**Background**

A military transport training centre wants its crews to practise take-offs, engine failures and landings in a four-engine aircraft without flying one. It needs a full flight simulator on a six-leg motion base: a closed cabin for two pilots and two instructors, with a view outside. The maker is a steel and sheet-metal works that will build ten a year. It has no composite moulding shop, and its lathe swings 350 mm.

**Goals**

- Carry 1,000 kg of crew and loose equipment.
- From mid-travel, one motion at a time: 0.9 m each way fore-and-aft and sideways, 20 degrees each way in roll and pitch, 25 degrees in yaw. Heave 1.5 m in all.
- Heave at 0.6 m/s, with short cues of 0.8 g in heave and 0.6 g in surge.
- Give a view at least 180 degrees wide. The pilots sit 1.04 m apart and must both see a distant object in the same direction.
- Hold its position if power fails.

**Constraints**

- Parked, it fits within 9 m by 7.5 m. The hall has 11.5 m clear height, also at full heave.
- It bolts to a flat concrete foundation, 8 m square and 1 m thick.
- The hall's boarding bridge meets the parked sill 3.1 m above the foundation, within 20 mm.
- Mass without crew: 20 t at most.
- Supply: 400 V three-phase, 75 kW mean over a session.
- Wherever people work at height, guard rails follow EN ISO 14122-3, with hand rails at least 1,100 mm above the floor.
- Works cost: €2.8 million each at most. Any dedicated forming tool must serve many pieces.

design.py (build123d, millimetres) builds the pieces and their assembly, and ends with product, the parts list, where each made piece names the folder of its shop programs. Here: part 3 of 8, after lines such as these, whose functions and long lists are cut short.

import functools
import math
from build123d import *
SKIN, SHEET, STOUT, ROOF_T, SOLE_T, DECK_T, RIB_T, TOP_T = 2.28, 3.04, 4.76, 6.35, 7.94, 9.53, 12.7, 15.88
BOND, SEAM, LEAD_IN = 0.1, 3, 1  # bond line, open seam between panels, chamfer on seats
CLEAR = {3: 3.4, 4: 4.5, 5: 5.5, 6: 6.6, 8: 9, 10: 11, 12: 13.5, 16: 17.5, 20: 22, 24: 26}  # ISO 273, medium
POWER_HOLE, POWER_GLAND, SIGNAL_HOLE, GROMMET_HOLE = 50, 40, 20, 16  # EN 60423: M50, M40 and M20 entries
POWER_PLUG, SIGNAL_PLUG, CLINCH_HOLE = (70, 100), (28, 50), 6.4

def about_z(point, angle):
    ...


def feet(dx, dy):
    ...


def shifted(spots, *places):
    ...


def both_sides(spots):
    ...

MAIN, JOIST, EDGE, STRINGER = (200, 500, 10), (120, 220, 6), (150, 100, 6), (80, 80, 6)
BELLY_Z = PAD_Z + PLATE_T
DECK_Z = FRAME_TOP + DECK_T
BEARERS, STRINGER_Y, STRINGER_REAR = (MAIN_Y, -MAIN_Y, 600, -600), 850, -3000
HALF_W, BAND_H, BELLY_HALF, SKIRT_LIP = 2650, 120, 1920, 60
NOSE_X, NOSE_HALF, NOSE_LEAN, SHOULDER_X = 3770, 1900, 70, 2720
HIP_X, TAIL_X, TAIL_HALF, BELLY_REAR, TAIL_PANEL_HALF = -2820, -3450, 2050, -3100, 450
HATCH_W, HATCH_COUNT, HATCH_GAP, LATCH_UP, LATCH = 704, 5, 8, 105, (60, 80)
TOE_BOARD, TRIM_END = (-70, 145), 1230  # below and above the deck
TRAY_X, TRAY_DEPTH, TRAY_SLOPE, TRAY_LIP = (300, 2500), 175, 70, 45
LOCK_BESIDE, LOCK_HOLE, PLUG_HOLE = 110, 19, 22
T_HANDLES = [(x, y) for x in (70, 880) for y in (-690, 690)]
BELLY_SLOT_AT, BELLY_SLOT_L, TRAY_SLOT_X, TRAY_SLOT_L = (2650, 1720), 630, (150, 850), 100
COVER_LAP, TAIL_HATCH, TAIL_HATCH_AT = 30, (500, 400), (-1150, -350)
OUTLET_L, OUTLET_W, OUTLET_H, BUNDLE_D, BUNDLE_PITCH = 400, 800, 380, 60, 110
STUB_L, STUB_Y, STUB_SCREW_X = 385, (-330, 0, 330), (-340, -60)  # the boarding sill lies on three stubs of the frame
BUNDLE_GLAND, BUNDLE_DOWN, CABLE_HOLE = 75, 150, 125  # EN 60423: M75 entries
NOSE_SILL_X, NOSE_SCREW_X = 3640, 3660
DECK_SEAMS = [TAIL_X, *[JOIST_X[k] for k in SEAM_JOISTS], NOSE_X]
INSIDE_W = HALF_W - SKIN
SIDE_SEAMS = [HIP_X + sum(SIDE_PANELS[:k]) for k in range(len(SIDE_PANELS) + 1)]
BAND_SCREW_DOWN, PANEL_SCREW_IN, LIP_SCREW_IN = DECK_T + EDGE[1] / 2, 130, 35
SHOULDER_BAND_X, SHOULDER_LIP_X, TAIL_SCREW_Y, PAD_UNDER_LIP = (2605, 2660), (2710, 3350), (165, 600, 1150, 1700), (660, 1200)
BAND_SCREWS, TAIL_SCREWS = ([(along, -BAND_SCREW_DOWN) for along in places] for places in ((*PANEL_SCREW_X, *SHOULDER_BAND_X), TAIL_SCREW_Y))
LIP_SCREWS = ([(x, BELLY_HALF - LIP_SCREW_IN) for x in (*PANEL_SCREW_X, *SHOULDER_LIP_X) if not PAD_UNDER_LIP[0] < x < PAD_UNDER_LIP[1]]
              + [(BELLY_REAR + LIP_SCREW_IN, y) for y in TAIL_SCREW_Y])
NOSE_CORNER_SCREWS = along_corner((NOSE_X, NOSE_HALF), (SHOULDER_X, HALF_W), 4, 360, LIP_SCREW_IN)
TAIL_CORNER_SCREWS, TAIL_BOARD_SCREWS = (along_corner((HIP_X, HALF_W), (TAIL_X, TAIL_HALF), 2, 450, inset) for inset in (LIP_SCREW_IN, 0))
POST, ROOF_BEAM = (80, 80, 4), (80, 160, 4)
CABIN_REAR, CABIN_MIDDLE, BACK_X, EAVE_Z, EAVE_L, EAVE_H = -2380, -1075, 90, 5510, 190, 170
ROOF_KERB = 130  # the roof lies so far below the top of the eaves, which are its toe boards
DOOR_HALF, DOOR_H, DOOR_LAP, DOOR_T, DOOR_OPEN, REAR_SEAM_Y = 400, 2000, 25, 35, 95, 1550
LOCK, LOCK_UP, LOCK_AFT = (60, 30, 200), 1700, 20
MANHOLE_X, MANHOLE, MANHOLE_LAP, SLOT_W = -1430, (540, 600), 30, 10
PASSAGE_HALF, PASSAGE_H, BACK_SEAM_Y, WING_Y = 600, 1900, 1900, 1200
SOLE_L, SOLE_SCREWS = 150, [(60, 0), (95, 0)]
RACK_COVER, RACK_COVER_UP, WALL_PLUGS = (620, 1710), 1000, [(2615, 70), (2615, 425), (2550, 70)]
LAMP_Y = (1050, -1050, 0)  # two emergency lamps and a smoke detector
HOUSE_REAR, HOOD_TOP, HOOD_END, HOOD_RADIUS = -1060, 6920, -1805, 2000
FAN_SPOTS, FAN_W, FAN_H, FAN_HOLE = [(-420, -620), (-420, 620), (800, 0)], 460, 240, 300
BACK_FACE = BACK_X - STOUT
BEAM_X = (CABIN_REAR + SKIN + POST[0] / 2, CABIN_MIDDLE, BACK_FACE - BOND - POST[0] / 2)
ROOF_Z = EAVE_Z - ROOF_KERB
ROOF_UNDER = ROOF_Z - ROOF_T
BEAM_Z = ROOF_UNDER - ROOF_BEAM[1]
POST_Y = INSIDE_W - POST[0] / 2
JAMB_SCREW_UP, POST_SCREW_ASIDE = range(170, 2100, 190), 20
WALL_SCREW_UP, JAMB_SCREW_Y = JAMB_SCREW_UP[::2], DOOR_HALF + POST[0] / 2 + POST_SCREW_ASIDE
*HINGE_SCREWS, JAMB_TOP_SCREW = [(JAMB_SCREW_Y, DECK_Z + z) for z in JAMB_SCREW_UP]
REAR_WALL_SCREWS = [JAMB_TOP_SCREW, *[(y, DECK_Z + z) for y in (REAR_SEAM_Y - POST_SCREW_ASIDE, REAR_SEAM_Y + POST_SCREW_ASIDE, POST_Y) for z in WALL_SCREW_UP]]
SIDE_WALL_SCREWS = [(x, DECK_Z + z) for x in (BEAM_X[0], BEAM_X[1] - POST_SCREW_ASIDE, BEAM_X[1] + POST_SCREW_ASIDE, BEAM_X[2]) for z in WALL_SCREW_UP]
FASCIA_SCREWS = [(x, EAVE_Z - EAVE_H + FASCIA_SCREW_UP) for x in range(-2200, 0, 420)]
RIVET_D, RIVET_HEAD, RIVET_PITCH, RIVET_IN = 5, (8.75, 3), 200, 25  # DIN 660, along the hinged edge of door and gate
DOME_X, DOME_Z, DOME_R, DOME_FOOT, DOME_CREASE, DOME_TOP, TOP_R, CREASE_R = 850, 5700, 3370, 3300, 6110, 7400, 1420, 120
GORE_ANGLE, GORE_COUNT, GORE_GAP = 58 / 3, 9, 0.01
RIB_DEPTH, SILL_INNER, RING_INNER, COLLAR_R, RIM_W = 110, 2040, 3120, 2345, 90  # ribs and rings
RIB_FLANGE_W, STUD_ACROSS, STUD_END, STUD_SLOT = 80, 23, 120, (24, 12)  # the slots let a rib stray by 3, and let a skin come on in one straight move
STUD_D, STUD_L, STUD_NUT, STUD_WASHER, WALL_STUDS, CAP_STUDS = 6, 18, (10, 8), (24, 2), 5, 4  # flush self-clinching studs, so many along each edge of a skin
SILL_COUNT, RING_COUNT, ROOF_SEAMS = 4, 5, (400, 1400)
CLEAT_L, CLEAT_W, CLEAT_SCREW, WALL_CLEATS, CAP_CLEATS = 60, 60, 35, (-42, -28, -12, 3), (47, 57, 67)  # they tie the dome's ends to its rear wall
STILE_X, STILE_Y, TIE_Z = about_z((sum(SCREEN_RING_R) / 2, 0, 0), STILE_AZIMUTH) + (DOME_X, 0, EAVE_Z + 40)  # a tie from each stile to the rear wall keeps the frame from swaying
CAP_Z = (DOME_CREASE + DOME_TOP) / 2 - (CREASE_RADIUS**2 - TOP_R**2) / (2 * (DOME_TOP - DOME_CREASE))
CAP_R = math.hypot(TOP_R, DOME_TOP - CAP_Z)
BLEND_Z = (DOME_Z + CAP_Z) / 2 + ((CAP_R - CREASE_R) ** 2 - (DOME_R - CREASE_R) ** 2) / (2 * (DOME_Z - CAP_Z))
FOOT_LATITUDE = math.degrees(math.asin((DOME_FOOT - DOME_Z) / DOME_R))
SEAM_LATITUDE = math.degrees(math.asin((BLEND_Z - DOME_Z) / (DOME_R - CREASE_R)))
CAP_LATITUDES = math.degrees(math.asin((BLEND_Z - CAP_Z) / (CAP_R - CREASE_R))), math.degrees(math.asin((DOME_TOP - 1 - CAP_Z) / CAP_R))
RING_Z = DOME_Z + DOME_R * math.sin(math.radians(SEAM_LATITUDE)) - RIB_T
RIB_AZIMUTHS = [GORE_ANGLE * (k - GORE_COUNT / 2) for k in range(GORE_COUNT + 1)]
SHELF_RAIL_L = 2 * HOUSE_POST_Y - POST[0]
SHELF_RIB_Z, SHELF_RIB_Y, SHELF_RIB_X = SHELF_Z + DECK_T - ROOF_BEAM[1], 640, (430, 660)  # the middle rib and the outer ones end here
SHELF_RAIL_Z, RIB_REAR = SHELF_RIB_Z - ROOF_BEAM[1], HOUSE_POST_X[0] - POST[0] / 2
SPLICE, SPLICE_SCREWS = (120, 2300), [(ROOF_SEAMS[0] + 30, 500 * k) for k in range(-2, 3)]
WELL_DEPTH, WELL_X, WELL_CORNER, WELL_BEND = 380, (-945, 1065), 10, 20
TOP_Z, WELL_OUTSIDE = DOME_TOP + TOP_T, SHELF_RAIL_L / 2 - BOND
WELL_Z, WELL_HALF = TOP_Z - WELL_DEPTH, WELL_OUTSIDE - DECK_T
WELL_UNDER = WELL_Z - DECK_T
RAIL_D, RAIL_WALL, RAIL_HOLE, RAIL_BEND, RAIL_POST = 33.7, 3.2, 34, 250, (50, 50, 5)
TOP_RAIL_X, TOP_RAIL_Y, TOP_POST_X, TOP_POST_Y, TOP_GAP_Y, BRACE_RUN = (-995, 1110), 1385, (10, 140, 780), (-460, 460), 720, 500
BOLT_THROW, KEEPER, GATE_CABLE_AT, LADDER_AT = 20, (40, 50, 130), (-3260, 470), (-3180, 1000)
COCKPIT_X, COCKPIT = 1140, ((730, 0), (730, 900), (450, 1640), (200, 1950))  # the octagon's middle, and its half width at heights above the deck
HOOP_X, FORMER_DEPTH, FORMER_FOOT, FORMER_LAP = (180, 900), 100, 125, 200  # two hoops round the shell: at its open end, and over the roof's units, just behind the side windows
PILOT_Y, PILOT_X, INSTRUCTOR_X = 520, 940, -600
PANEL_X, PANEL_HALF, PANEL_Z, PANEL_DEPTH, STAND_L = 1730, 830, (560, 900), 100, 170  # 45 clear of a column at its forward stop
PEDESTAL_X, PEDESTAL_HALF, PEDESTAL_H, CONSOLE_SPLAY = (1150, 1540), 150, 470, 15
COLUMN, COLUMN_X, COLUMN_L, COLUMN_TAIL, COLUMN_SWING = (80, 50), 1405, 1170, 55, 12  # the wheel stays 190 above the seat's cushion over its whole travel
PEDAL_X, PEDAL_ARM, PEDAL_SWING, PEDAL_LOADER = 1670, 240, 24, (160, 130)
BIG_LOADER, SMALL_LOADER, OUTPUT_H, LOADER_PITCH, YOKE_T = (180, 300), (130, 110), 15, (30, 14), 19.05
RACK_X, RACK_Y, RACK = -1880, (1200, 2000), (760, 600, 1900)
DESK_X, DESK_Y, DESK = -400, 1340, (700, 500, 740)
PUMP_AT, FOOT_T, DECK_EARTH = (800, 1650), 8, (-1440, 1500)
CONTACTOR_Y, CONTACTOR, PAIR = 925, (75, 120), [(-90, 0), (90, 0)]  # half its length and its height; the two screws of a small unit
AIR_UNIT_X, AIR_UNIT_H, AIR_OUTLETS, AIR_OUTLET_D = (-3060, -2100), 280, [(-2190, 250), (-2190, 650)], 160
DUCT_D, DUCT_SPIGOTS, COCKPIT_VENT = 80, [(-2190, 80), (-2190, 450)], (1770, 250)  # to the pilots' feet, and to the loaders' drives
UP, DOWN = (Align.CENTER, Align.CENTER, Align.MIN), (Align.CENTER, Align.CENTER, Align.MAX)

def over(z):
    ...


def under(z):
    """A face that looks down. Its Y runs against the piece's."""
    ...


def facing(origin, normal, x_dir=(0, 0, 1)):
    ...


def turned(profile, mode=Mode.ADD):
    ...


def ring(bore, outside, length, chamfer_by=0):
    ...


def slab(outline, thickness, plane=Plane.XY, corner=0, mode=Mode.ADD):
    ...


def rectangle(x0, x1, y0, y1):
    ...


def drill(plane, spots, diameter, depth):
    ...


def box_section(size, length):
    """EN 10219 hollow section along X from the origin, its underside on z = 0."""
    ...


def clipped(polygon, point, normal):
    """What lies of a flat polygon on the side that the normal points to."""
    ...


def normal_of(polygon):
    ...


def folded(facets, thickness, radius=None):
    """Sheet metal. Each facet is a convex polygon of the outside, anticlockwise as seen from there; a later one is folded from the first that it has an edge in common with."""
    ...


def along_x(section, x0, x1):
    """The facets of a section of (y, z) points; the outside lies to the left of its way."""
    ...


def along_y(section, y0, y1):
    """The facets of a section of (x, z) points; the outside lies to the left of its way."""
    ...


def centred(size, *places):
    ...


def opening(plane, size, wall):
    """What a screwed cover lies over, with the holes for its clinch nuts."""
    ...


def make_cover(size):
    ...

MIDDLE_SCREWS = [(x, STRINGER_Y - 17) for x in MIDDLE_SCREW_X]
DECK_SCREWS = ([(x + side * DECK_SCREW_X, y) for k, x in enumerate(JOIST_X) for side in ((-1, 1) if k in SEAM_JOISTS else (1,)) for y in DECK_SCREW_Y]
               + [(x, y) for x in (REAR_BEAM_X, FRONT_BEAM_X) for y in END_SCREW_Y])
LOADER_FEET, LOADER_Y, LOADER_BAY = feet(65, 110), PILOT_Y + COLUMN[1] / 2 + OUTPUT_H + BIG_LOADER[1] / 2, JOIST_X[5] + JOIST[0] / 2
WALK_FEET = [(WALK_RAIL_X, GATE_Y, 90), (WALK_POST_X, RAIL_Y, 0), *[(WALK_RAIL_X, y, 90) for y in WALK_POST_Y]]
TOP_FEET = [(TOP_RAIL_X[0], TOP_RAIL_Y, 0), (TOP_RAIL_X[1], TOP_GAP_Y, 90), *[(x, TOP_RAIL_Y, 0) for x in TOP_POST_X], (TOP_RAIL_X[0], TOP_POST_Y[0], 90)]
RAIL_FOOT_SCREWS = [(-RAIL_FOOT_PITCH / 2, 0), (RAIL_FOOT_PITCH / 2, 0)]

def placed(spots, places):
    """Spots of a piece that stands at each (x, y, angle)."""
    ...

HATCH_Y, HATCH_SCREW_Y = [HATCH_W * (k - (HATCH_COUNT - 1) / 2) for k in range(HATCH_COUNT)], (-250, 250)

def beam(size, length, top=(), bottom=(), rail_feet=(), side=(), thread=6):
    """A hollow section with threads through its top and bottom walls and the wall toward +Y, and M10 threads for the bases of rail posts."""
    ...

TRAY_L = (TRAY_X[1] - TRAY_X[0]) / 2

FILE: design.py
TRAY_SCREWS = [(x - TRAY_X[0] - TRAY_L, y) for x, y in both_sides(MIDDLE_SCREWS) if TRAY_X[0] + TRAY_L < x < TRAY_X[1]]


def make_belly_tray():
    """Half of the cover under the control loaders, from its open end at x = 0; the lips lie on z = 0."""
    rim, end, foot = STRINGER_Y - TRAY_LIP, TRAY_L - 2, TRAY_L - TRAY_SLOPE
    section = [(STRINGER_Y - 1, -SKIN), (rim, -SKIN), (rim - TRAY_SLOPE, -TRAY_DEPTH), (TRAY_SLOPE - rim, -TRAY_DEPTH), (-rim, -SKIN), (1 - STRINGER_Y, -SKIN)]
    lip, side, floor, other_side, other_lip = along_x(section, 1, end)
    slant = Vector(TRAY_SLOPE - 2, 0, TRAY_DEPTH - SKIN)
    side, other_side = (clipped(f, (foot - 5, 0, -TRAY_DEPTH), (-slant.Z, 0, slant.X)) for f in (side, other_side))
    front = [(foot, rim - TRAY_SLOPE - 5, -TRAY_DEPTH), (end, rim - 5, -SKIN), (end, 5 - rim, -SKIN), (foot, TRAY_SLOPE - rim + 5, -TRAY_DEPTH)]
    with BuildPart() as tray:
        folded([clipped(floor, (foot, 0, 0), (-1, 0, 0)), side, other_side, front, *(clipped(f, (end - 8, 0, 0), (-1, 0, 0)) for f in (lip, other_lip))], SKIN)
        drill(over(0), TRAY_SCREWS, CLEAR[6], SKIN)
        drill(under(-TRAY_DEPTH), T_HANDLES, CLEAR[6], SKIN)
        with BuildSketch(over(-TRAY_DEPTH)):
            with Locations(*[(x, 0) for x in TRAY_SLOT_X]), GridLocations(0, 2 * SLOT_W, 1, 3):
                Rectangle(TRAY_SLOT_L, SLOT_W)
        extrude(amount=SKIN, both=True, mode=Mode.SUBTRACT)
    return tray.part


SEAT_FEET, RACK_FEET, PUMP_FEET, LADDER_FEET = feet(150, 275), feet(RACK[0] / 2 - 40, RACK[1] / 2 + 18), [(-150, 0), (150, 0)], feet(100, 190)
LOADER_SCREWS = feet(*LOADER_PITCH)
SEATS, RACKS = [(PILOT_X, PILOT_Y), (INSTRUCTOR_X, PILOT_Y)], [(RACK_X, y) for y in RACK_Y]

# Cabin, dome, cockpit and consoles are screwed to the deck
CABIN_POST_SPOTS = [(BEAM_X[0], y) for y in (DOOR_HALF + POST[0] / 2, REAR_SEAM_Y, POST_Y)] + [(BEAM_X[1], POST_Y)] + [(BEAM_X[2], y) for y in (PASSAGE_HALF + POST[0] / 2, BACK_SEAM_Y, POST_Y)]
CABIN_SOLES = [(x, y, 90 if y < WING_Y else -90) for x, y in CABIN_POST_SPOTS]
COLLAR_FOOT_R, COLLAR_SCREW_R = (COLLAR_R - 15, COLLAR_R + 75), COLLAR_R + 50
COLLAR_FOOT_ANGLE = 2 * math.degrees(math.acos((BACK_X + 1 - DOME_X) / COLLAR_FOOT_R[1])) / SILL_COUNT
COLLAR_SCREWS = [tuple(about_z((COLLAR_SCREW_R, 0), angle))[:2] for angle in (-23, -10, 10, 23)]
COCKPIT_SCREWS = {azimuth: [(COCKPIT[0][0] + 28, y) for y in ys] for azimuth, ys in ((0, (-400, 200)), (45, (-200, 200)), (90, (-200, 400, 950)))}
COCKPIT_LIP, FORMER_X = 50, [x - POST[0] / 2 - SOLE_T for x in HOOP_X]
FORMER_SOLES = [(x + SOLE_T / 2, PILOT_Y + COCKPIT[0][0] + COCKPIT_LIP + 1 + POST[0] / 2, 0) for x in FORMER_X]
PEDESTAL_MIDDLE, PANEL_MIDDLE, STAND_FEET = sum(PEDESTAL_X) / 2, PANEL_X + PANEL_DEPTH - STAND_L / 2, [(x, -60) for x in (-60, 0, 60)]


def bench_feet(length, half, height):
    return feet(length / 2 - 50, half + height * math.tan(math.radians(CONSOLE_SPLAY)) + 22)


PEDESTAL_BENCH, DESK_BENCH = (PEDESTAL_X[1] - PEDESTAL_X[0], PEDESTAL_HALF, PEDESTAL_H), (DESK[0], DESK[1] / 2, DESK[2])
STAND_SCREWS, COLLAR_THREADS = shifted(STAND_FEET[1:], (PANEL_MIDDLE, PANEL_HALF)), placed(COLLAR_SCREWS, [(DOME_X, 0, COLLAR_FOOT_ANGLE * (k + 0.5)) for k in range(SILL_COUNT // 2)])
BENCH_THREADS = shifted(bench_feet(*PEDESTAL_BENCH)[1::2], (PEDESTAL_MIDDLE, 0)) + shifted(bench_feet(*DESK_BENCH), (DESK_X, DESK_Y))
COCKPIT_THREADS = [spot for azimuth, spots in COCKPIT_SCREWS.items() for spot in placed(spots, [(COCKPIT_X, PILOT_Y, azimuth)])]
DECK_THREADS = (shifted(SEAT_FEET, *SEATS) + shifted(RACK_FEET, *RACKS) + shifted(PUMP_FEET, PUMP_AT) + shifted(LADDER_FEET, LADDER_AT) + [DECK_EARTH]
                + placed(SOLE_SCREWS, CABIN_SOLES + FORMER_SOLES) + COLLAR_THREADS + STAND_SCREWS)
HUNG_SCREWS, PEDAL_SCREWS = shifted(LOADER_FEET, (COLUMN_X, LOADER_Y)), shifted(LOADER_SCREWS, (PEDAL_X, PILOT_Y))
HATCH_SCREWS = [(NOSE_X - 35, y) for y in HATCH_SCREW_Y]
CABLE_HOLES = [(-2150, RACK_Y[0]), (-1390, RACK_Y[0]), (1480, 1000), (700, 1450), (DESK_X - 200, DESK_Y), (1400, 130)]


def slots(spot, pitch, lengths):
    """A row of air slots along Y, too narrow for a finger, through a sheet that lies on z = 0."""
    with BuildSketch(mode=Mode.PRIVATE) as row:
        for k, length in enumerate(lengths):
            with Locations((spot[0] + pitch * (k - (len(lengths) - 1) / 2), spot[1])):
                Rectangle(SLOT_W, length)
    extrude(row.sketch, DECK_T, mode=Mode.SUBTRACT)


def make_deck_plate(row):
    """The port half of a row; turned over, it is the starboard half."""
    edge = SKIN + 1
    outline = [(TAIL_X + edge, 0), (NOSE_X - 8, 0), (NOSE_X - 8, NOSE_HALF - 4), (SHOULDER_X - 8, HALF_W - edge), (HIP_X + 3, HALF_W - edge), (TAIL_X + edge, TAIL_HALF - 3)]
    with BuildPart() as plate:
        slab(rectangle(DECK_SEAMS[row] + 1, DECK_SEAMS[row + 1] - 1, 1, HALF_W), DECK_T)
        slab(outline, DECK_T, mode=Mode.INTERSECT)
        top = over(DECK_T)
        drill(top, DECK_SCREWS, CLEAR[6], DECK_T)
        drill(top, HUNG_SCREWS + PEDAL_SCREWS, CLEAR[8], DECK_T)
        drill(top, DECK_THREADS, 8, DECK_T)
        drill(top, shifted(HATCH_SCREWS, *[(0, y) for y in HATCH_Y]) + BENCH_THREADS + COCKPIT_THREADS + NOSE_CORNER_SCREWS, 6, DECK_T)
        drill(top, TAIL_CORNER_SCREWS, CLEAR[5], DECK_T)
        drill(top, placed(RAIL_FOOT_SCREWS, WALK_FEET), CLEAR[10], DECK_T)
        drill(top, [GATE_CABLE_AT], GROMMET_HOLE, DECK_T)
        drill(top, CABLE_HOLES, CABLE_HOLE, DECK_T)
        for spot in AIR_OUTLETS:
            slots(spot, 2 * SLOT_W, (80, 120, 145, 150, 145, 120, 80))
        slots(COCKPIT_VENT, 2 * SLOT_W, (50, 70, 50))
        slab(centred((190, 80), (COLUMN_X, PILOT_Y)), DECK_T, corner=10, mode=Mode.SUBTRACT)
    return plate.part


# ================================================================ skirt: port side, heights from the deck
DROP, LIP_TOP = BELLY_Z - DECK_Z, SKIN
SKIRT_SECTION = [(HALF_W, 0), (HALF_W, -BAND_H), (BELLY_HALF, DROP), (BELLY_HALF - SKIRT_LIP, DROP)]
TAIL_SECTION = [(BELLY_REAR + SKIRT_LIP, DROP), (BELLY_REAR, DROP), (TAIL_X, -BAND_H), (TAIL_X, 0)]
NOSE_TOP, NOSE_LOW, SHOULDER_TOP = Vector(NOSE_X, NOSE_HALF, LIP_TOP), Vector(NOSE_X - NOSE_LEAN, NOSE_HALF - NOSE_LEAN, DROP), Vector(SHOULDER_X, HALF_W, LIP_TOP)
CORNER_NORMAL = (NOSE_LOW - NOSE_TOP).cross(SHOULDER_TOP - NOSE_TOP).normalized()
HIP, TAIL_CORNER, BELLY_CORNER = Vector(HIP_X, HALF_W, -BAND_H), Vector(TAIL_X, TAIL_HALF, -BAND_H), Vector(BELLY_REAR, BELLY_HALF, DROP)
EASE = 2
SIDE_BAND, TAIL_BAND = Plane.XZ.offset(-INSIDE_W), Plane.YZ.offset(TAIL_X + SKIN)  # their inner faces
TAIL_BOARD_SEATS = [facing((*spot, -BAND_SCREW_DOWN), about_z(TAIL_CORNER - HIP, -90)) for spot in TAIL_BOARD_SCREWS]

def eased(polygon, *edges):
    """A facet with those edges drawn back, to leave a seam; edge k runs from corner k to the next."""
    polygon = out = [Vector(p) for p in polygon]
    for k in edges:
        inward = normal_of(polygon).cross(polygon[(k + 1) % len(polygon)] - polygon[k]).normalized()
        out = clipped(out, polygon[k] + inward * EASE, inward)
    return out


def skirt_holes(band, screws, nuts=LIP_SCREWS):
    """For the screws through a panel's band, and the clinch nuts in its lip."""
    drill(band, screws, CLEAR[6], SKIN)
    drill(over(DROP + SKIN), nuts, CLINCH_HOLE, SKIN)


def make_side_panel(width):
    band, slope, lip = along_x(SKIRT_SECTION, (SEAM - width) / 2, (width - SEAM) / 2)
    places = (PANEL_SCREW_IN - width / 2, width / 2 - PANEL_SCREW_IN)
    with BuildPart() as panel:
        folded([slope, band, lip], SKIN)
        skirt_holes(SIDE_BAND, [(x, -BAND_SCREW_DOWN) for x in places], [(x, BELLY_HALF - LIP_SCREW_IN) for x in places])
    return panel.part


def make_shoulder_panel():
    band, slope, lip = (clipped(f, NOSE_TOP - CORNER_NORMAL * EASE, -CORNER_NORMAL) for f in along_x(SKIRT_SECTION, SIDE_SEAMS[-1] + SEAM / 2, NOSE_X))
    with BuildPart() as panel:
        folded([slope, band, clipped(lip, (NOSE_X - 300, 0, 0), (-1, 0, 0))], SKIN)
        skirt_holes(SIDE_BAND, BAND_SCREWS)
    return panel.part


def make_hip_panel():
    band, slope, lip = along_x(SKIRT_SECTION, HIP_X + EASE, SIDE_SEAMS[1] - SEAM / 2)
    with BuildPart() as panel:
        folded([eased([HIP, slope[1], slope[2], BELLY_CORNER], 3), band, [(BELLY_REAR + 10, *lip[0][1:]), lip[1], lip[2], (BELLY_REAR + 10, *lip[3][1:])]], SKIN)
        skirt_holes(SIDE_BAND, BAND_SCREWS)
    return panel.part


def make_nose_corner():
    def on_corner(y, z):
        return Vector(NOSE_X - ((y - NOSE_HALF) * CORNER_NORMAL.Y + (z - LIP_TOP) * CORNER_NORMAL.Z) / CORNER_NORMAL.X, y, z)

    stile_y, run = HATCH_W * HATCH_COUNT / 2 + HATCH_GAP / 2, (SHOULDER_TOP - NOSE_TOP).normalized()
    inboard = Vector(0, 0, 1).cross(run) * SKIRT_LIP
    with BuildPart() as panel:
        folded([eased([NOSE_TOP, NOSE_LOW, on_corner(BELLY_HALF, DROP), on_corner(HALF_W, -BAND_H), SHOULDER_TOP], 2, 3),
                [NOSE_TOP - (NOSE_TOP - NOSE_LOW) * 0.008, (NOSE_X - 0.008 * NOSE_LEAN, stile_y, LIP_TOP + 0.008 * (DROP - LIP_TOP)), (NOSE_LOW.X, stile_y, DROP), NOSE_LOW],
                [NOSE_TOP + run * 5, SHOULDER_TOP - run * 5, SHOULDER_TOP - run * 5 + inboard, NOSE_TOP + run * 5 + inboard]], SKIN)
        drill(over(LIP_TOP), NOSE_CORNER_SCREWS, CLEAR[6], SKIN)
    return panel.part


HATCH_FACE = Plane((NOSE_X - NOSE_LEAN, 0, DROP), (0, 1, 0), (LIP_TOP - DROP, 0, -NOSE_LEAN))


def make_front_hatch():
    section = [(NOSE_X - SKIRT_LIP, LIP_TOP), (NOSE_X, LIP_TOP), (NOSE_X - NOSE_LEAN, DROP), (NOSE_X - NOSE_LEAN - SKIRT_LIP, DROP)]
    top, face, lip = along_y(section, (HATCH_GAP - HATCH_W) / 2, (HATCH_W - HATCH_GAP) / 2)
    with BuildPart() as hatch:
        folded([face, top, lip], SKIN)
        drill(over(LIP_TOP), HATCH_SCREWS, CLEAR[6], SKIN)
        drill(over(DROP + SKIN), [(NOSE_SCREW_X, y) for y in HATCH_SCREW_Y], CLEAR[6], SKIN)
        slab(rectangle(-LATCH[0] / 2, LATCH[0] / 2, LATCH_UP - LATCH[1] / 2, LATCH_UP + LATCH[1] / 2), SKIN, HATCH_FACE.offset(-SKIN), 5, Mode.SUBTRACT)
        drill(HATCH_FACE, [(LOCK_BESIDE, LATCH_UP)], LOCK_HOLE, SKIN)
    return hatch.part


def make_latch():
    w, h = LATCH[0] / 2, LATCH[1] / 2
    with BuildPart() as latch:
        slab(rectangle(-w - 6, w + 6, -h - 6, h + 6), 3, corner=6)
        slab(rectangle(-w, w, -h, h), 22, under(0), 5)
        slab(rectangle(8 - w, w - 8, 8, h - 6), 14, over(-11), 4, Mode.SUBTRACT)
    return latch.part


def make_tail_corner():
    run, high = (TAIL_CORNER - HIP).normalized(), Vector(0, 0, BAND_H - DECK_T)
    inboard = Vector(0, 0, 1).cross(run) * SKIRT_LIP
    a, b = HIP + high + run * 160, TAIL_CORNER + high - run * 160
    with BuildPart() as panel:
        folded([eased([HIP, BELLY_CORNER, TAIL_CORNER], 0, 1), eased([HIP, TAIL_CORNER, TAIL_CORNER + high, HIP + high], 1, 3), [a, b, b + inboard, a + inboard]], SKIN)
        drill(over(-DECK_T), TAIL_CORNER_SCREWS, CLINCH_HOLE, SKIN)
        for seat in TAIL_BOARD_SEATS:
            drill(seat, [(0, 0)], CLINCH_HOLE, SKIN)
    return panel.part


TAIL_FACE = Plane((TAIL_X, 0, -BAND_H), (0, -1, 0), (DROP + BAND_H, 0, TAIL_X - BELLY_REAR))
TAIL_HATCH_SEAT, TAIL_LATCH_AT = Plane(TAIL_FACE.location * Pos(TAIL_HATCH_AT)), (0, LATCH_UP - TAIL_HATCH[1] / 2)


def make_tail_hatch():
    with BuildPart() as hatch:
        add(make_cover(TAIL_HATCH))
        slab(centred(LATCH, TAIL_LATCH_AT), SKIN, corner=5, mode=Mode.SUBTRACT)
    return hatch.part


def make_tail_panel():
    y0 = TAIL_PANEL_HALF + SEAM / 2
    lip, slope, band = along_y(TAIL_SECTION, y0, TAIL_HALF - EASE)
    with BuildPart() as panel:
        folded([eased([BELLY_CORNER, slope[1], slope[2], TAIL_CORNER], 3), band, clipped(lip, (0, BELLY_HALF - SKIRT_LIP - 10, 0), (0, -1, 0))], SKIN)
        opening(TAIL_HATCH_SEAT, TAIL_HATCH, SKIN)
        skirt_holes(TAIL_BAND, TAIL_SCREWS)
    return panel.part


BUNDLE_SPOTS = [(k * BUNDLE_PITCH, -BUNDLE_DOWN) for k in (-1, 0, 1)]


def make_tail_middle():
    lip, slope, band = along_y(TAIL_SECTION, SEAM / 2 - TAIL_PANEL_HALF, TAIL_PANEL_HALF - SEAM / 2)
    with BuildPart() as panel:
        folded([slope, band, lip], SKIN)
        skirt_holes(TAIL_BAND, [(side * TAIL_SCREW_Y[0], -BAND_SCREW_DOWN) for side in (1, -1)], both_sides(LIP_SCREWS))
        drill(TAIL_FACE, BUNDLE_SPOTS, BUNDLE_GLAND + 0.4, SKIN)
        for y in STUB_Y:
            slab(centred((STRINGER[0] + 4, 2 * (STOUT + STRINGER[1] + 2)), (y, 0)), SKIN, Plane.YZ.offset(TAIL_X), mode=Mode.SUBTRACT)
    return panel.part


OUTLET_SCREWS = [(x, y) for x in STUB_SCREW_X for y in STUB_Y]


def make_outlet_box():
    """The hood over the cable bundles. Its top is the boarding sill, flush with the deck."""
    half, x0, x1 = OUTLET_W / 2, -OUTLET_L, -1
    side, _, other_side = along_x([(-half, -OUTLET_H), (-half, 0), (half, 0), (half, -OUTLET_H)], x0 + 13, x1)
    with BuildPart() as box:
        folded([[(x, y, 0) for x, y in rectangle(x0, x1, -half, half)], side, other_side, along_y([(x0, -OUTLET_H), (x0, 0)], 13 - half, half - 13)[0]], STOUT)
        drill(over(0), OUTLET_SCREWS, CLEAR[6], STOUT)
    return box.part


def flat(outline, thickness, screws=(), thread=5):
    with BuildPart() as sheet:
        slab(outline, thickness)
        if screws:
            drill(over(thickness), screws, CLEAR[thread], thickness)
    return sheet.part


def make_toe_board():
    return flat(rectangle(HIP_X, BACK_FACE, *TOE_BOARD), STOUT, BAND_SCREWS, 6)


def make_fascia():
    return flat(rectangle(CABIN_REAR - EAVE_L, BACK_FACE - 0.5, EAVE_Z - EAVE_H, EAVE_Z), SKIN, FASCIA_SCREWS)


def make_trim_strip():
    return flat(rectangle(BACK_FACE + 1, TRIM_END, TOE_BOARD[0], 0), STOUT, BAND_SCREWS, 6)


def make_tail_board():
    """Round the walkway's corner."""
    low, high = TOE_BOARD
    run = (TAIL_CORNER - HIP).normalized()
    normal = run.cross(Vector(0, 0, 1))
    start, corner = HIP + normal * STOUT + run * 2, TAIL_CORNER + normal * STOUT
    corner += run * ((TAIL_X - STOUT - corner.X) / run.X)
    plan = [start, corner, Vector(TAIL_X - STOUT, OUTLET_W / 2 + 10)]
    with BuildPart() as board:
        folded([[(p.X, p.Y, low), (q.X, q.Y, low), (q.X, q.Y, high), (p.X, p.Y, high)] for p, q in zip(plan, plan[1:])], STOUT)
        drill(TAIL_BAND.offset(-SKIN), TAIL_SCREWS, CLEAR[6], STOUT)
        for seat in TAIL_BOARD_SEATS:
            drill(seat.offset(STOUT), [(0, 0)], CLEAR[5], STOUT)
    return board.part


# ================================================================ cabin
JAMBS, REAR_SEAM_POSTS, CORNER_POSTS, SIDE_SEAM_POSTS, PASSAGE_POSTS, BACK_POSTS, SIDE_POSTS = (both_sides([spot]) for spot in CABIN_POST_SPOTS)
POST_Z = DECK_Z + SOLE_T
ROOF_PANEL_W, WALL_TOP = INSIDE_W / 2, ROOF_UNDER - BOND
ROOF_HOLE = (-700, 0)
MANHOLE_SCREWS = feet(MANHOLE[0] / 2 - 100, (MANHOLE[1] + MANHOLE_LAP) / 2)
LOCK_SCREWS = [(z, 45) for z in (-80, 0, 80)]  # up from the lock's middle, and forward from its face


def make_post_sole():
    half = POST[0] / 2
    with BuildPart() as sole:
        slab(rectangle(-half, SOLE_L - half, -half, half), SOLE_T, corner=4)
        drill(over(SOLE_T), SOLE_SCREWS, CLEAR[8], SOLE_T)
    return sole.part


def post_threads(columns, heights=WALL_SCREW_UP):
    return [(z - SOLE_T, across) for z in heights for across in columns]


def make_cabin_post(*columns):
    return beam(POST, BEAM_Z - POST_Z, post_threads(columns), thread=5)


def make_seam_post():
    return make_cabin_post(-POST_SCREW_ASIDE, POST_SCREW_ASIDE)


def make_side_post():
    return make_cabin_post(0)


def make_corner_post():
    return beam(POST, BEAM_Z - POST_Z, post_threads([0]), side=post_threads([POST[1] / 2]), thread=5)


def make_hinge_post():
    return beam(POST, BEAM_Z - POST_Z, post_threads([-POST_SCREW_ASIDE], JAMB_SCREW_UP), thread=5)


def make_lock_post():
    with BuildPart() as post:
        box_section(POST, BEAM_Z - POST_Z)
        drill(over(POST[2]), [(LOCK_UP - SOLE_T + z, CABIN_REAR - LOCK_AFT + x - BEAM_X[0]) for z, x in LOCK_SCREWS], 4, POST[2])
        drill(Plane.XZ.offset(POST[0] / 2), post_threads([POST[1] / 2 + POST_SCREW_ASIDE], JAMB_SCREW_UP), 5, POST[2])
    return post.part


def make_eave_beam(bay):
    """Between two roof beams, under the posts of the side rail. It is turned over for the starboard side, so it has two rows of threads for the fascia."""
    threads = [(x - BEAM_X[bay] - ROOF_BEAM[0] / 2, up) for x, z in FASCIA_SCREWS for up in (ROOF_UNDER - z, POST[1] - ROOF_UNDER + z)]
    return beam(POST, BEAM_X[bay + 1] - BEAM_X[bay] - ROOF_BEAM[0], side=threads, thread=5)


def make_roof_beam():
    return beam(ROOF_BEAM, 2 * INSIDE_W, bottom=shifted(PAIR, *[(INSIDE_W + y, 0) for y in LAMP_Y]))


def make_side_wall_rear():
    x0, x1, z0, eave = CABIN_REAR, CABIN_MIDDLE - 0.5, DECK_Z + 0.5, CABIN_REAR - EAVE_L
    return flat([(x0, z0), (x1, z0), (x1, EAVE_Z), (eave, EAVE_Z), (eave, EAVE_Z - EAVE_H), (x0, EAVE_Z - EAVE_H)], SKIN, SIDE_WALL_SCREWS + FASCIA_SCREWS)


def make_side_wall_front():
    return flat(rectangle(CABIN_MIDDLE + 0.5, BACK_FACE - 0.5, DECK_Z + 0.5, EAVE_Z), SKIN, SIDE_WALL_SCREWS + FASCIA_SCREWS)


def make_rear_wall(k):
    """Its opening leads to the back of a rack."""
    y = (DOOR_HALF, REAR_SEAM_Y, INSIDE_W)
    with BuildPart() as wall:
        slab(rectangle(y[k] + 0.5, y[k + 1] - 0.5, DECK_Z + 0.5, WALL_TOP), SKIN)
        opening(Plane((RACK_Y[k], DECK_Z + RACK_COVER_UP, SKIN)), RACK_COVER, SKIN)
        drill(over(SKIN), HINGE_SCREWS + REAR_WALL_SCREWS, CLEAR[5], SKIN)
    return wall.part


def make_rack_cover():
    with BuildPart() as cover:
        add(make_cover(RACK_COVER))
        for y in (-600, 600):
            slots((0, y), 3 * SLOT_W, [200] * 15)
    return cover.part


def make_lintel():
    return flat(rectangle(-DOOR_HALF, DOOR_HALF, DECK_Z + DOOR_H, WALL_TOP), SKIN)


def make_roof_panel(inner=False):
    """Thick enough to walk on, and folded up at the rear as a toe board. The manhole of an inner one leads to the projectors, and lets the cabin's air out to the fans."""
    eave, half = CABIN_REAR - EAVE_L, ROOF_PANEL_W / 2 - 0.5
    with BuildPart() as panel:
        folded(along_y([(BACK_FACE - 0.5, -ROOF_T), (eave, -ROOF_T), (eave, ROOF_KERB)], -half, half), ROOF_T)
        if inner:
            drill(over(0), [ROOF_HOLE], CABLE_HOLE, ROOF_T)
            drill(over(0), shifted(MANHOLE_SCREWS, (MANHOLE_X, 0)), 5, ROOF_T)
            slab(shifted(rectangle(-MANHOLE[0] / 2, MANHOLE[0] / 2, -MANHOLE[1] / 2, MANHOLE[1] / 2), (MANHOLE_X, 0)), ROOF_T, under(0), 40, Mode.SUBTRACT)
    return panel.part


def make_ceiling_grille():
    x, y = (size / 2 + MANHOLE_LAP for size in MANHOLE)
    with BuildPart() as grille:
        slab(rectangle(-x, x, -y, y), SHEET, corner=20)
        slots((0, 0), 3 * SLOT_W, [MANHOLE[1] - 80] * 16)
        drill(over(SHEET), MANHOLE_SCREWS, CLEAR[5], SHEET)
    return grille.part


DOOR_W, HINGE_D, HINGE_LEAF, DOOR_UP = 2 * (DOOR_HALF + DOOR_LAP), 14, 3, 15
HINGE_AT = Vector(CABIN_REAR - DOOR_T - HINGE_D / 2, -DOOR_W / 2 - HINGE_D / 2 - 1, DECK_Z + DOOR_UP)
HANDLE_AT = (DOOR_W / 2 - 90, 1000)
RIVET_GRIP, RIVET_HOLE = HINGE_LEAF + SKIN, RIVET_D + 0.1
ARMATURE_T, ARMATURE_SCREWS = DOOR_T - SKIN - LOCK_AFT, [(-60, 0), (0, 0), (60, 0)]
ARMATURE_BACK = Plane((0, ARMATURE_T, LOCK[1] / 2), (1, 0, 0), (0, 1, 0))
ARMATURE_HOLES = [(LOCK[1] / 2 - DOOR_HALF, LOCK_UP - DOOR_UP + z) for z, _ in ARMATURE_SCREWS]


def rivet_spots(width, height):
    count = (height - KNUCKLE_L) // RIVET_PITCH
    return [(width / 2 - RIVET_IN, height / 2 + RIVET_PITCH * (k - (count - 1) / 2)) for k in range(count)]


def make_rivet():
    """As set, with a round head at each end."""
    across, high = RIVET_HEAD
    radius = across**2 / (8 * high) + high / 2
    with BuildPart() as rivet:
        with Locations((0, 0, high - radius)):
            Sphere(radius)
        split(bisect_by=Plane.XY)
        Cylinder(RIVET_D / 2, RIVET_GRIP / 2, align=DOWN)
        mirror(about=over(-RIVET_GRIP / 2))
    return rivet.part


def tray(width, height):
    """A door leaf that laps its jambs. X runs across it, Y up, and its face lies on z = 0."""
    half, e = width / 2, 6
    side, face, other_side = along_y([(-half, -DOOR_T), (-half, 0), (half, 0), (half, -DOOR_T)], 0, height)
    foot, _, head = along_x([(0, -DOOR_T), (0, 0), (height, 0), (height, -DOOR_T)], e - half, half - e)
    folded([face, foot, head, *(clipped(clipped(f, (0, e, 0), (0, 1, 0)), (0, height - e, 0), (0, -1, 0)) for f in (side, other_side))], SKIN)
    drill(over(0), rivet_spots(width, height), RIVET_HOLE, SKIN)


def make_door():
    with BuildPart() as door:
        tray(DOOR_W, DOOR_H)
        drill(over(0), [(-HANDLE_AT[0], HANDLE_AT[1])], 30, SKIN)
        drill(over(0), ARMATURE_HOLES, CLEAR[6], SKIN)
    return door.part


HINGE_WALL, KNUCKLE_L = DOOR_T + HINGE_D / 2, 100


def make_hinge_post_leaf(height):
    """The fixed half of a continuous hinge, about its axis: the pin, its two end knuckles, and a leaf that reaches the wall."""
    wall, r, top = HINGE_WALL, HINGE_D / 2, height - KNUCKLE_L
    with BuildPart() as leaf:
        turned([(0, 0), (HINGE_D, 0), (HINGE_D, KNUCKLE_L), (6, KNUCKLE_L), (6, top), (HINGE_D, top), (HINGE_D, height), (0, height)])
        slab([(r + 1, 1 - HINGE_LEAF), (wall - HINGE_LEAF, 1 - HINGE_LEAF), (wall - HINGE_LEAF, -40), (wall, -40), (wall, 1), (r + 1, 1)], height)
        for z in (0, top):
            slab(rectangle(0, r + 2, 1 - HINGE_LEAF, 1), KNUCKLE_L, over(z))
    return leaf.part


def make_jamb_leaf():
    with BuildPart() as leaf:
        add(make_hinge_post_leaf(DOOR_H))
        drill(Plane.YZ.offset(HINGE_WALL), [(-y - HINGE_AT.Y, z - HINGE_AT.Z) for y, z in HINGE_SCREWS], CLEAR[5], HINGE_LEAF)
    return leaf.part


def make_hinge_door_leaf(height):
    r, z0 = HINGE_D / 2, KNUCKLE_L + 0.2
    with BuildPart() as leaf:
        slab(rectangle(r - HINGE_LEAF, r, 3, 50), height - 2 * z0, over(z0))
        turned([(d, z + z0) for d, z in ring(6.1, HINGE_D, height - 2 * z0)])
        drill(Plane.YZ.offset(r), [(r + 1 + RIVET_IN, z) for _, z in rivet_spots(0, height)], RIVET_HOLE, HINGE_LEAF)
    return leaf.part


def make_door_handle(inside=False):
    """A pair of pulls, back to back: the inner one screws onto the stem of the outer one."""
    stem, socket = [(0, -12), (30, -12), (30, 0), (60, 0), (60, 8), (20, 8)], [(0, 11), (30, 11), (30, 0), (60, 0), (60, 8), (40, 14), (20, 14)]
    with BuildPart() as handle:
        turned([*(socket if inside else stem), (20, 55), (0, 55)])
        slab(rectangle(-12, 130, -11, 11), 16, over(40), 8)
    return handle.part


def make_door_magnet():
    """It lies on the post at z = 0. X is up, and its face is y = 0."""
    with BuildPart() as magnet:
        slab(rectangle(-LOCK[2] / 2, LOCK[2] / 2, -LOCK[0], 0), LOCK[1], corner=2)
        drill(over(LOCK[1]), [(z, -x) for z, x in LOCK_SCREWS], CLEAR[4], LOCK[1])
        drill(over(LOCK[1]), [(z, -x) for z, x in LOCK_SCREWS], 8, 4)
    return magnet.part


def make_armature():
    """In the magnet's frame, from its face to the door's skin."""
    with BuildPart() as armature:
        slab(rectangle(10 - LOCK[2] / 2, LOCK[2] / 2 - 10, 0, ARMATURE_T), LOCK[1], corner=2)
        drill(ARMATURE_BACK, ARMATURE_SCREWS, 6, ARMATURE_T)
    return armature.part


def make_door_stop():
    with BuildPart() as stop:
        turned([(0, 0), (50, 0), (50, 60, 6), (0, 60)])
    return stop.part


# ================================================================ display: rear wall and projector house
WALL_RIM_R, CAP_RIM_R = (math.sqrt(r**2 - (DOME_X - BACK_X) ** 2) + 3 for r in (DOME_R, CAP_R))  # the wall laps the edge of the dome's skin


def inside_dome(radius, ahead=0):
    """The radius of the skin's inside, in a plane so far ahead of the rear wall."""
    return math.sqrt((radius - SHEET) ** 2 - (DOME_X - BACK_X - ahead) ** 2)


CLEAT_ROWS = (DOME_Z, DOME_R, WALL_CLEATS), (CAP_Z, CAP_R, CAP_CLEATS)
CLEAT_EASE = 0.15
CLEAT_HOLES = [tuple(about_z((inside_dome(radius) - CLEAT_EASE - CLEAT_SCREW, 0), angle) + (0, z))[:2] for z, radius, angles in CLEAT_ROWS for angle in angles]
HOOD_CHORD = Vector(HOUSE_REAR - HOOD_END, HOOD_TOP - ROOF_Z)
HOOD_HALF_ANGLE = math.degrees(math.asin(HOOD_CHORD.length / 2 / HOOD_RADIUS))
HOOD_CENTRE = Vector(HOOD_END, ROOF_Z) + HOOD_CHORD / 2 + about_z(HOOD_CHORD.normalized(), -90) * HOOD_RADIUS * math.cos(math.radians(HOOD_HALF_ANGLE))
RIM_LATITUDES = (-math.degrees(math.acos((HALF_W + 6) / WALL_RIM_R)), math.degrees(math.asin((DOME_CREASE - 2 - DOME_Z) / WALL_RIM_R)),
                 math.degrees(math.asin((DOME_CREASE + 2 - CAP_Z) / CAP_RIM_R)), math.degrees(math.acos((TOP_R + 3) / CAP_RIM_R)))


def back_wall(y0, y1, z0, z1):
    """A plate of the wall that closes the dome, as seen from the front: X is the product's Y."""
    with BuildPart() as wall:
        with BuildSketch():
            with Locations((0, DOME_Z if z0 < DOME_CREASE else CAP_Z)):
                Circle((WALL_RIM_R if z0 < DOME_CREASE else CAP_RIM_R) - SKIN - BOND)
            if z0 < EAVE_Z:
                Polygon(*rectangle(-HALF_W, HALF_W, DECK_Z, EAVE_Z), align=None)
            Polygon(*rectangle(y0, y1, z0, z1), align=None, mode=Mode.INTERSECT)
        extrude(amount=STOUT)
        drill(over(STOUT), CLEAT_HOLES, CLEAR[6], STOUT)
        drill(over(STOUT), [(STILE_Y, TIE_Z)], CLEAR[8], STOUT)
        drill(over(STOUT), shifted(WALL_PLUGS, (0, DECK_Z)), PLUG_HOLE, STOUT)
    return wall.part


CLEAT_FACE = facing((0, 0, -CLEAT_SCREW), (-1, 0, 0))


def make_cleat(radius):
    """It is bonded into the dome's skin, and lies on the rear wall at x = 0. Z points out of the dome."""
    with BuildPart() as cleat:
        folded(along_y([(0, -CLEAT_L), (0, 0), (CLEAT_L, inside_dome(radius, CLEAT_L) - inside_dome(radius))], -CLEAT_W / 2, CLEAT_W / 2), STOUT)
        drill(CLEAT_FACE, [(0, 0)], 6, STOUT)
    return cleat.part


def make_back_inner():
    return back_wall(PASSAGE_HALF, BACK_SEAM_Y, DECK_Z, EAVE_Z)


def make_back_outer():
    return back_wall(BACK_SEAM_Y, DOME_R, DECK_Z, EAVE_Z)


def make_back_header():
    return back_wall(0.5 - PASSAGE_HALF, PASSAGE_HALF - 0.5, DECK_Z + PASSAGE_H, EAVE_Z)


def make_back_wing():
    return back_wall(WING_Y, DOME_R, EAVE_Z, DOME_CREASE)


def make_back_gable():
    """It is notched for the well."""
    with BuildPart() as gable:
        add(back_wall(WING_Y, DOME_R, DOME_CREASE, DOME_TOP))
        slab(rectangle(0, WELL_OUTSIDE + 0.5, WELL_UNDER - 0.5, TOP_Z), STOUT, mode=Mode.SUBTRACT)
    return gable.part


def sector(inner, outer, angle, height):
    """Part of a ring about Z, evenly about +X."""
    with BuildPart() as part:
        with BuildSketch(Plane.XZ.rotated((0, 0, -angle / 2))):
            Polygon(*rectangle(inner, outer, 0, height), align=None)
        revolve(axis=Axis.Z, revolution_arc=angle)
    return part.part


SILL_OUTER = DOME_R * math.cos(math.radians(FOOT_LATITUDE)) - 2
RING_OUTER = DOME_R * math.cos(math.radians(SEAM_LATITUDE)) - SHEET - 0.5
SILL_ANGLE, RING_ANGLE = (2 * math.degrees(math.acos((BACK_X + 1 - DOME_X) / r)) / count for r, count in ((SILL_OUTER, SILL_COUNT), (RING_OUTER, RING_COUNT)))
SILL_TOP = DOME_FOOT - 1

# Rolled strips: outer radius, thickness, angle, width
WALL_RIM = (WALL_RIM_R, SKIN, RIM_LATITUDES[1] - RIM_LATITUDES[0], RIM_W)
CAP_RIM = (CAP_RIM_R, SKIN, RIM_LATITUDES[3] - RIM_LATITUDES[2], RIM_W)
HOUSE_HOOD = (HOOD_RADIUS, SKIN, 2 * HOOD_HALF_ANGLE - 0.2, TOP_R - SKIN - BOND - 0.5)
DOME_COLLAR = (COLLAR_R, STOUT, SILL_ANGLE - 0.02, SILL_TOP - RIB_T - POST_Z)


def make_rolled(radius, thickness, angle, width):
    return sector(radius - thickness, radius, angle, width)


def make_collar_foot():
    with BuildPart() as foot:
        add(sector(*COLLAR_FOOT_R, COLLAR_FOOT_ANGLE - 0.02, SOLE_T))
        drill(over(SOLE_T), COLLAR_SCREWS, CLEAR[8], SOLE_T)
    return foot.part


def make_house_post():
    return beam(POST, DOME_TOP - ROOF_Z)


def make_shelf_rail():
    """Between two house posts, under the shelf's ribs, the top plate or the well's floor."""
    return beam(ROOF_BEAM, SHELF_RAIL_L)


def make_shelf_rib(outer=False):
    return beam(ROOF_BEAM, SHELF_RIB_X[outer] - RIB_REAR)


def make_shelf_prop():
    return beam(POST, SHELF_RAIL_Z - ROOF_Z)


def make_house_side():
    return flat(rectangle(HOUSE_REAR, BACK_FACE - 0.5, ROOF_Z, DOME_TOP), SKIN)


def make_house_rear():
    half = TOP_R - SKIN - BOND
    return flat(rectangle(-half, half, HOOD_TOP + 1, DOME_TOP), SKIN)


def make_house_cheek():
    with BuildPart() as cheek:
        with BuildSketch():
            with Locations(HOOD_CENTRE):
                Circle(HOOD_RADIUS)
            Polygon(*rectangle(HOOD_END - 10, HOUSE_REAR, ROOF_Z, DOME_TOP), align=None, mode=Mode.INTERSECT)
        extrude(amount=SKIN)
    return cheek.part


FAN_FOOT = 45
FAN_SCREWS = both_sides([(0, (FAN_W + FAN_FOOT) / 2)])


BRACE_SOLES = [(TOP_RAIL_X[1] + RAIL_POST[0] / 2 + BRACE_RUN, side * TOP_GAP_Y, 0) for side in (1, -1)]


def make_top_plate(k):
    x0, x1 = ((HOUSE_REAR, ROOF_SEAMS[0] - 0.5), (ROOF_SEAMS[0] + 0.5, ROOF_SEAMS[1]), (ROOF_SEAMS[1], DOME_X + TOP_R + 10))[k]
    with BuildPart() as plate:
        with BuildSketch():
            with Locations((DOME_X, 0)):
                Circle(TOP_R + 4)
            Polygon(*rectangle(HOUSE_REAR, DOME_X, -TOP_R - 4, TOP_R + 4), align=None)
            Polygon(*rectangle(x0, x1, -DOME_R, DOME_R), align=None, mode=Mode.INTERSECT)
        extrude(amount=TOP_T)
        slab(rectangle(*WELL_X, -WELL_HALF, WELL_HALF), TOP_T, corner=WELL_CORNER, mode=Mode.SUBTRACT)
        drill(over(TOP_T), placed(SOLE_SCREWS, BRACE_SOLES), 8, TOP_T)
        drill(over(TOP_T), both_sides(placed(RAIL_FOOT_SCREWS, TOP_FEET)), 10, TOP_T)
    return plate.part


def make_well_pan(k):
    """The rear or the front half of the well: its floor, and three walls that are welded at their corners and under the top plate."""
    x0, x1 = ((WELL_X[0] - DECK_T, ROOF_SEAMS[0] - 0.5), (ROOF_SEAMS[0] + 0.5, WELL_X[1] + DECK_T))[k]
    w, h = WELL_OUTSIDE, DOME_TOP - WELL_UNDER
    side, floor, other_side = along_x([(w, h), (w, 0), (-w, 0), (-w, h)], x0, x1)
    end = along_y(([(x0, 0), (x0, h)], [(x1, h), (x1, 0)])[k], 0.5 - WELL_HALF, WELL_HALF - 0.5)
    with BuildPart() as pan:
        folded([floor, side, other_side, *end], DECK_T, WELL_BEND)
        drill(over(DECK_T), FAN_SPOTS, FAN_HOLE, DECK_T)
        drill(over(DECK_T), shifted(FAN_SCREWS, *FAN_SPOTS), 8, DECK_T)
        drill(over(DECK_T), SPLICE_SCREWS, CLEAR[8], DECK_T)
    return pan.part


def make_top_splice():
    """Welded under the edge of the well's rear pan; the front pan, which comes with the dome, is screwed to it."""
    with BuildPart() as splice:
        slab(centred(SPLICE, (ROOF_SEAMS[0], 0)), DECK_T)
        drill(over(DECK_T), SPLICE_SCREWS, 8, DECK_T)
    return splice.part


# ================================================================ display: dome, mirror and screen
WALL_MIDDLE, CAP_MIDDLE = (FOOT_LATITUDE + SEAM_LATITUDE) / 2, sum(CAP_LATITUDES) / 2
END_MIDDLE = RIB_AZIMUTHS[-1] + GORE_ANGLE / 2
CAP_END_MIDDLE = END_MIDDLE + 3


def on_sphere(radius, centre_z, latitude, azimuth=0):
    """The frame of a pressed skin: Z is its normal there, and X runs down the meridian."""
    return Pos(DOME_X, 0, centre_z) * Rot(0, 0, azimuth) * Rot(0, 90 - latitude, 0) * Pos(0, 0, radius)

def meridian(arcs, thickness):
    """A strip under a chain of tangent arcs, each (centre, radius, from, to)."""
    with BuildSketch(mode=Mode.PRIVATE) as strip:
        with BuildLine():
            outer = [CenterArc(c, r, a, b - a) for c, r, a, b in arcs]
            inner = [CenterArc(c, r - thickness, a, b - a) for c, r, a, b in arcs]
            Line(outer[0] @ 0, inner[0] @ 0)
            Line(outer[-1] @ 1, inner[-1] @ 1)
        make_face()
    return strip.sketch


BLEND_CENTRE = ((DOME_R - CREASE_R) * math.cos(math.radians(SEAM_LATITUDE)), BLEND_Z)
WALL_ARCS = [((0, DOME_Z), DOME_R, FOOT_LATITUDE, SEAM_LATITUDE - 0.09)]
CAP_ARCS = [(BLEND_CENTRE, CREASE_R, SEAM_LATITUDE, CAP_LATITUDES[0]), ((0, CAP_Z), CAP_R, *CAP_LATITUDES)]


def skin(arcs, thickness, start, end, frame, studs=(), to_back_wall=False, to_well=False):
    """A piece of the dome between two azimuths, in the frame given. Its rim is trimmed along the press's stroke."""
    dome = frame.inverse() * Pos(DOME_X, 0, 0)
    plane = Plane(dome * Rot(0, 0, start) * Plane.XZ.location)
    with BuildPart() as part:
        revolve(plane * meridian(arcs, thickness), Axis.Z.located(dome), end - start)
        if to_back_wall:
            split(bisect_by=Plane(frame.inverse() * Plane.YZ.offset(BACK_X + 0.5).location))
        if to_well:
            split(bisect_by=Plane(frame.inverse() * Plane.ZX.offset(WELL_OUTSIDE + SEAM).location))
        inside = [edge for face in part.faces() if face.area > 2e4 and face.normal_at().Z < 0 for edge in face.edges()]
        with BuildSketch(over(-DOME_R)):
            with BuildLine():
                for edge in (edge for edge in inside if sum(edge.is_same(other) for other in inside) == 1):
                    Spline(*[tuple(edge @ (k / 12))[:2] for k in range(13)])
            make_face()
            offset(amount=-TRIM, kind=Kind.INTERSECTION)
        extrude(amount=2 * DOME_R, dir=(0, 0, 1), mode=Mode.INTERSECT)
        for seat in studs:
            drill(seat.offset(1), [(0, 0)], STUD_D, thickness + 2)
    return part.part


WALL_FRAME, CAP_FRAME = on_sphere(DOME_R, DOME_Z, WALL_MIDDLE), on_sphere(CAP_R, CAP_Z, CAP_MIDDLE)
WALL_END_FRAME, CAP_END_FRAME = on_sphere(DOME_R, DOME_Z, WALL_MIDDLE, END_MIDDLE), on_sphere(CAP_R, CAP_Z, CAP_MIDDLE, CAP_END_MIDDLE)
GORE_HALF, TRIM = (GORE_ANGLE - GORE_GAP) / 2, 0.2


def make_wall_gore():
    return skin(WALL_ARCS, SHEET, -GORE_HALF, GORE_HALF, WALL_FRAME, WALL_GORE_STUDS)


def make_wall_end():
    return skin(WALL_ARCS, SHEET, RIB_AZIMUTHS[-1] + GORE_GAP / 2, 130, WALL_END_FRAME, WALL_END_STUDS, True)


def make_cap_gore():
    return skin(CAP_ARCS, SHEET, -GORE_HALF, GORE_HALF, CAP_FRAME, CAP_GORE_STUDS)


def make_cap_end():
    """Under the top plate it ends beside the well."""
    return skin(CAP_ARCS, SHEET, RIB_AZIMUTHS[-1] + GORE_GAP / 2, 130, CAP_END_FRAME, CAP_END_STUDS, True, to_well=True)


def rib(centre_z, outer, inner, z0, z1, thickness, reach=DOME_R):
    """A flat arc in a meridian plane, between two heights: X is the radius, Y the height."""
    with BuildPart() as part:
        with BuildSketch():
            with Locations((0, centre_z)):
                Circle(outer)
                Circle(inner, mode=Mode.SUBTRACT)
            Polygon(*rectangle(0, reach, z0, z1), align=None, mode=Mode.INTERSECT)
        extrude(amount=thickness)
    return part.part


RIB_EASE = SHEET + BOND
CHAMBER_PORT = (3265, 5200)
# A rolled strip on each rib makes a T of it: outer radius, thickness, angle, width. The strip's edges touch the skin, and the bond fills the crown between them.
WALL_FLANGE_R, CAP_FLANGE_R = (math.sqrt((r - SHEET) ** 2 - (RIB_FLANGE_W / 2) ** 2) for r in (DOME_R, CAP_R))
WALL_FLANGE_ENDS = [math.degrees(math.asin((z - DOME_Z) / WALL_FLANGE_R)) for z in (SILL_TOP + 1, RING_Z - 1)]
WALL_FLANGE = (WALL_FLANGE_R, STOUT, WALL_FLANGE_ENDS[1] - WALL_FLANGE_ENDS[0], RIB_FLANGE_W)
CAP_FLANGE = (CAP_FLANGE_R, STOUT, CAP_LATITUDES[1] - CAP_LATITUDES[0], RIB_FLANGE_W)


def stud_angles(flange, count):
    """From the middle of the flange."""
    span = flange[2] - 2 * math.degrees(STUD_END / flange[0])
    return [span * (k / (count - 1) - 0.5) for k in range(count)]


def stud_seats(flange, count, radius):
    """In the flange's frame, in pairs: Z points out of the dome, and X along the rib."""
    return [Rot(0, 0, a) * Plane((radius, 0, RIB_FLANGE_W / 2 + side * STUD_ACROSS), (0, 1, 0), (1, 0, 0)).location for a in stud_angles(flange, count) for side in (1, -1)]
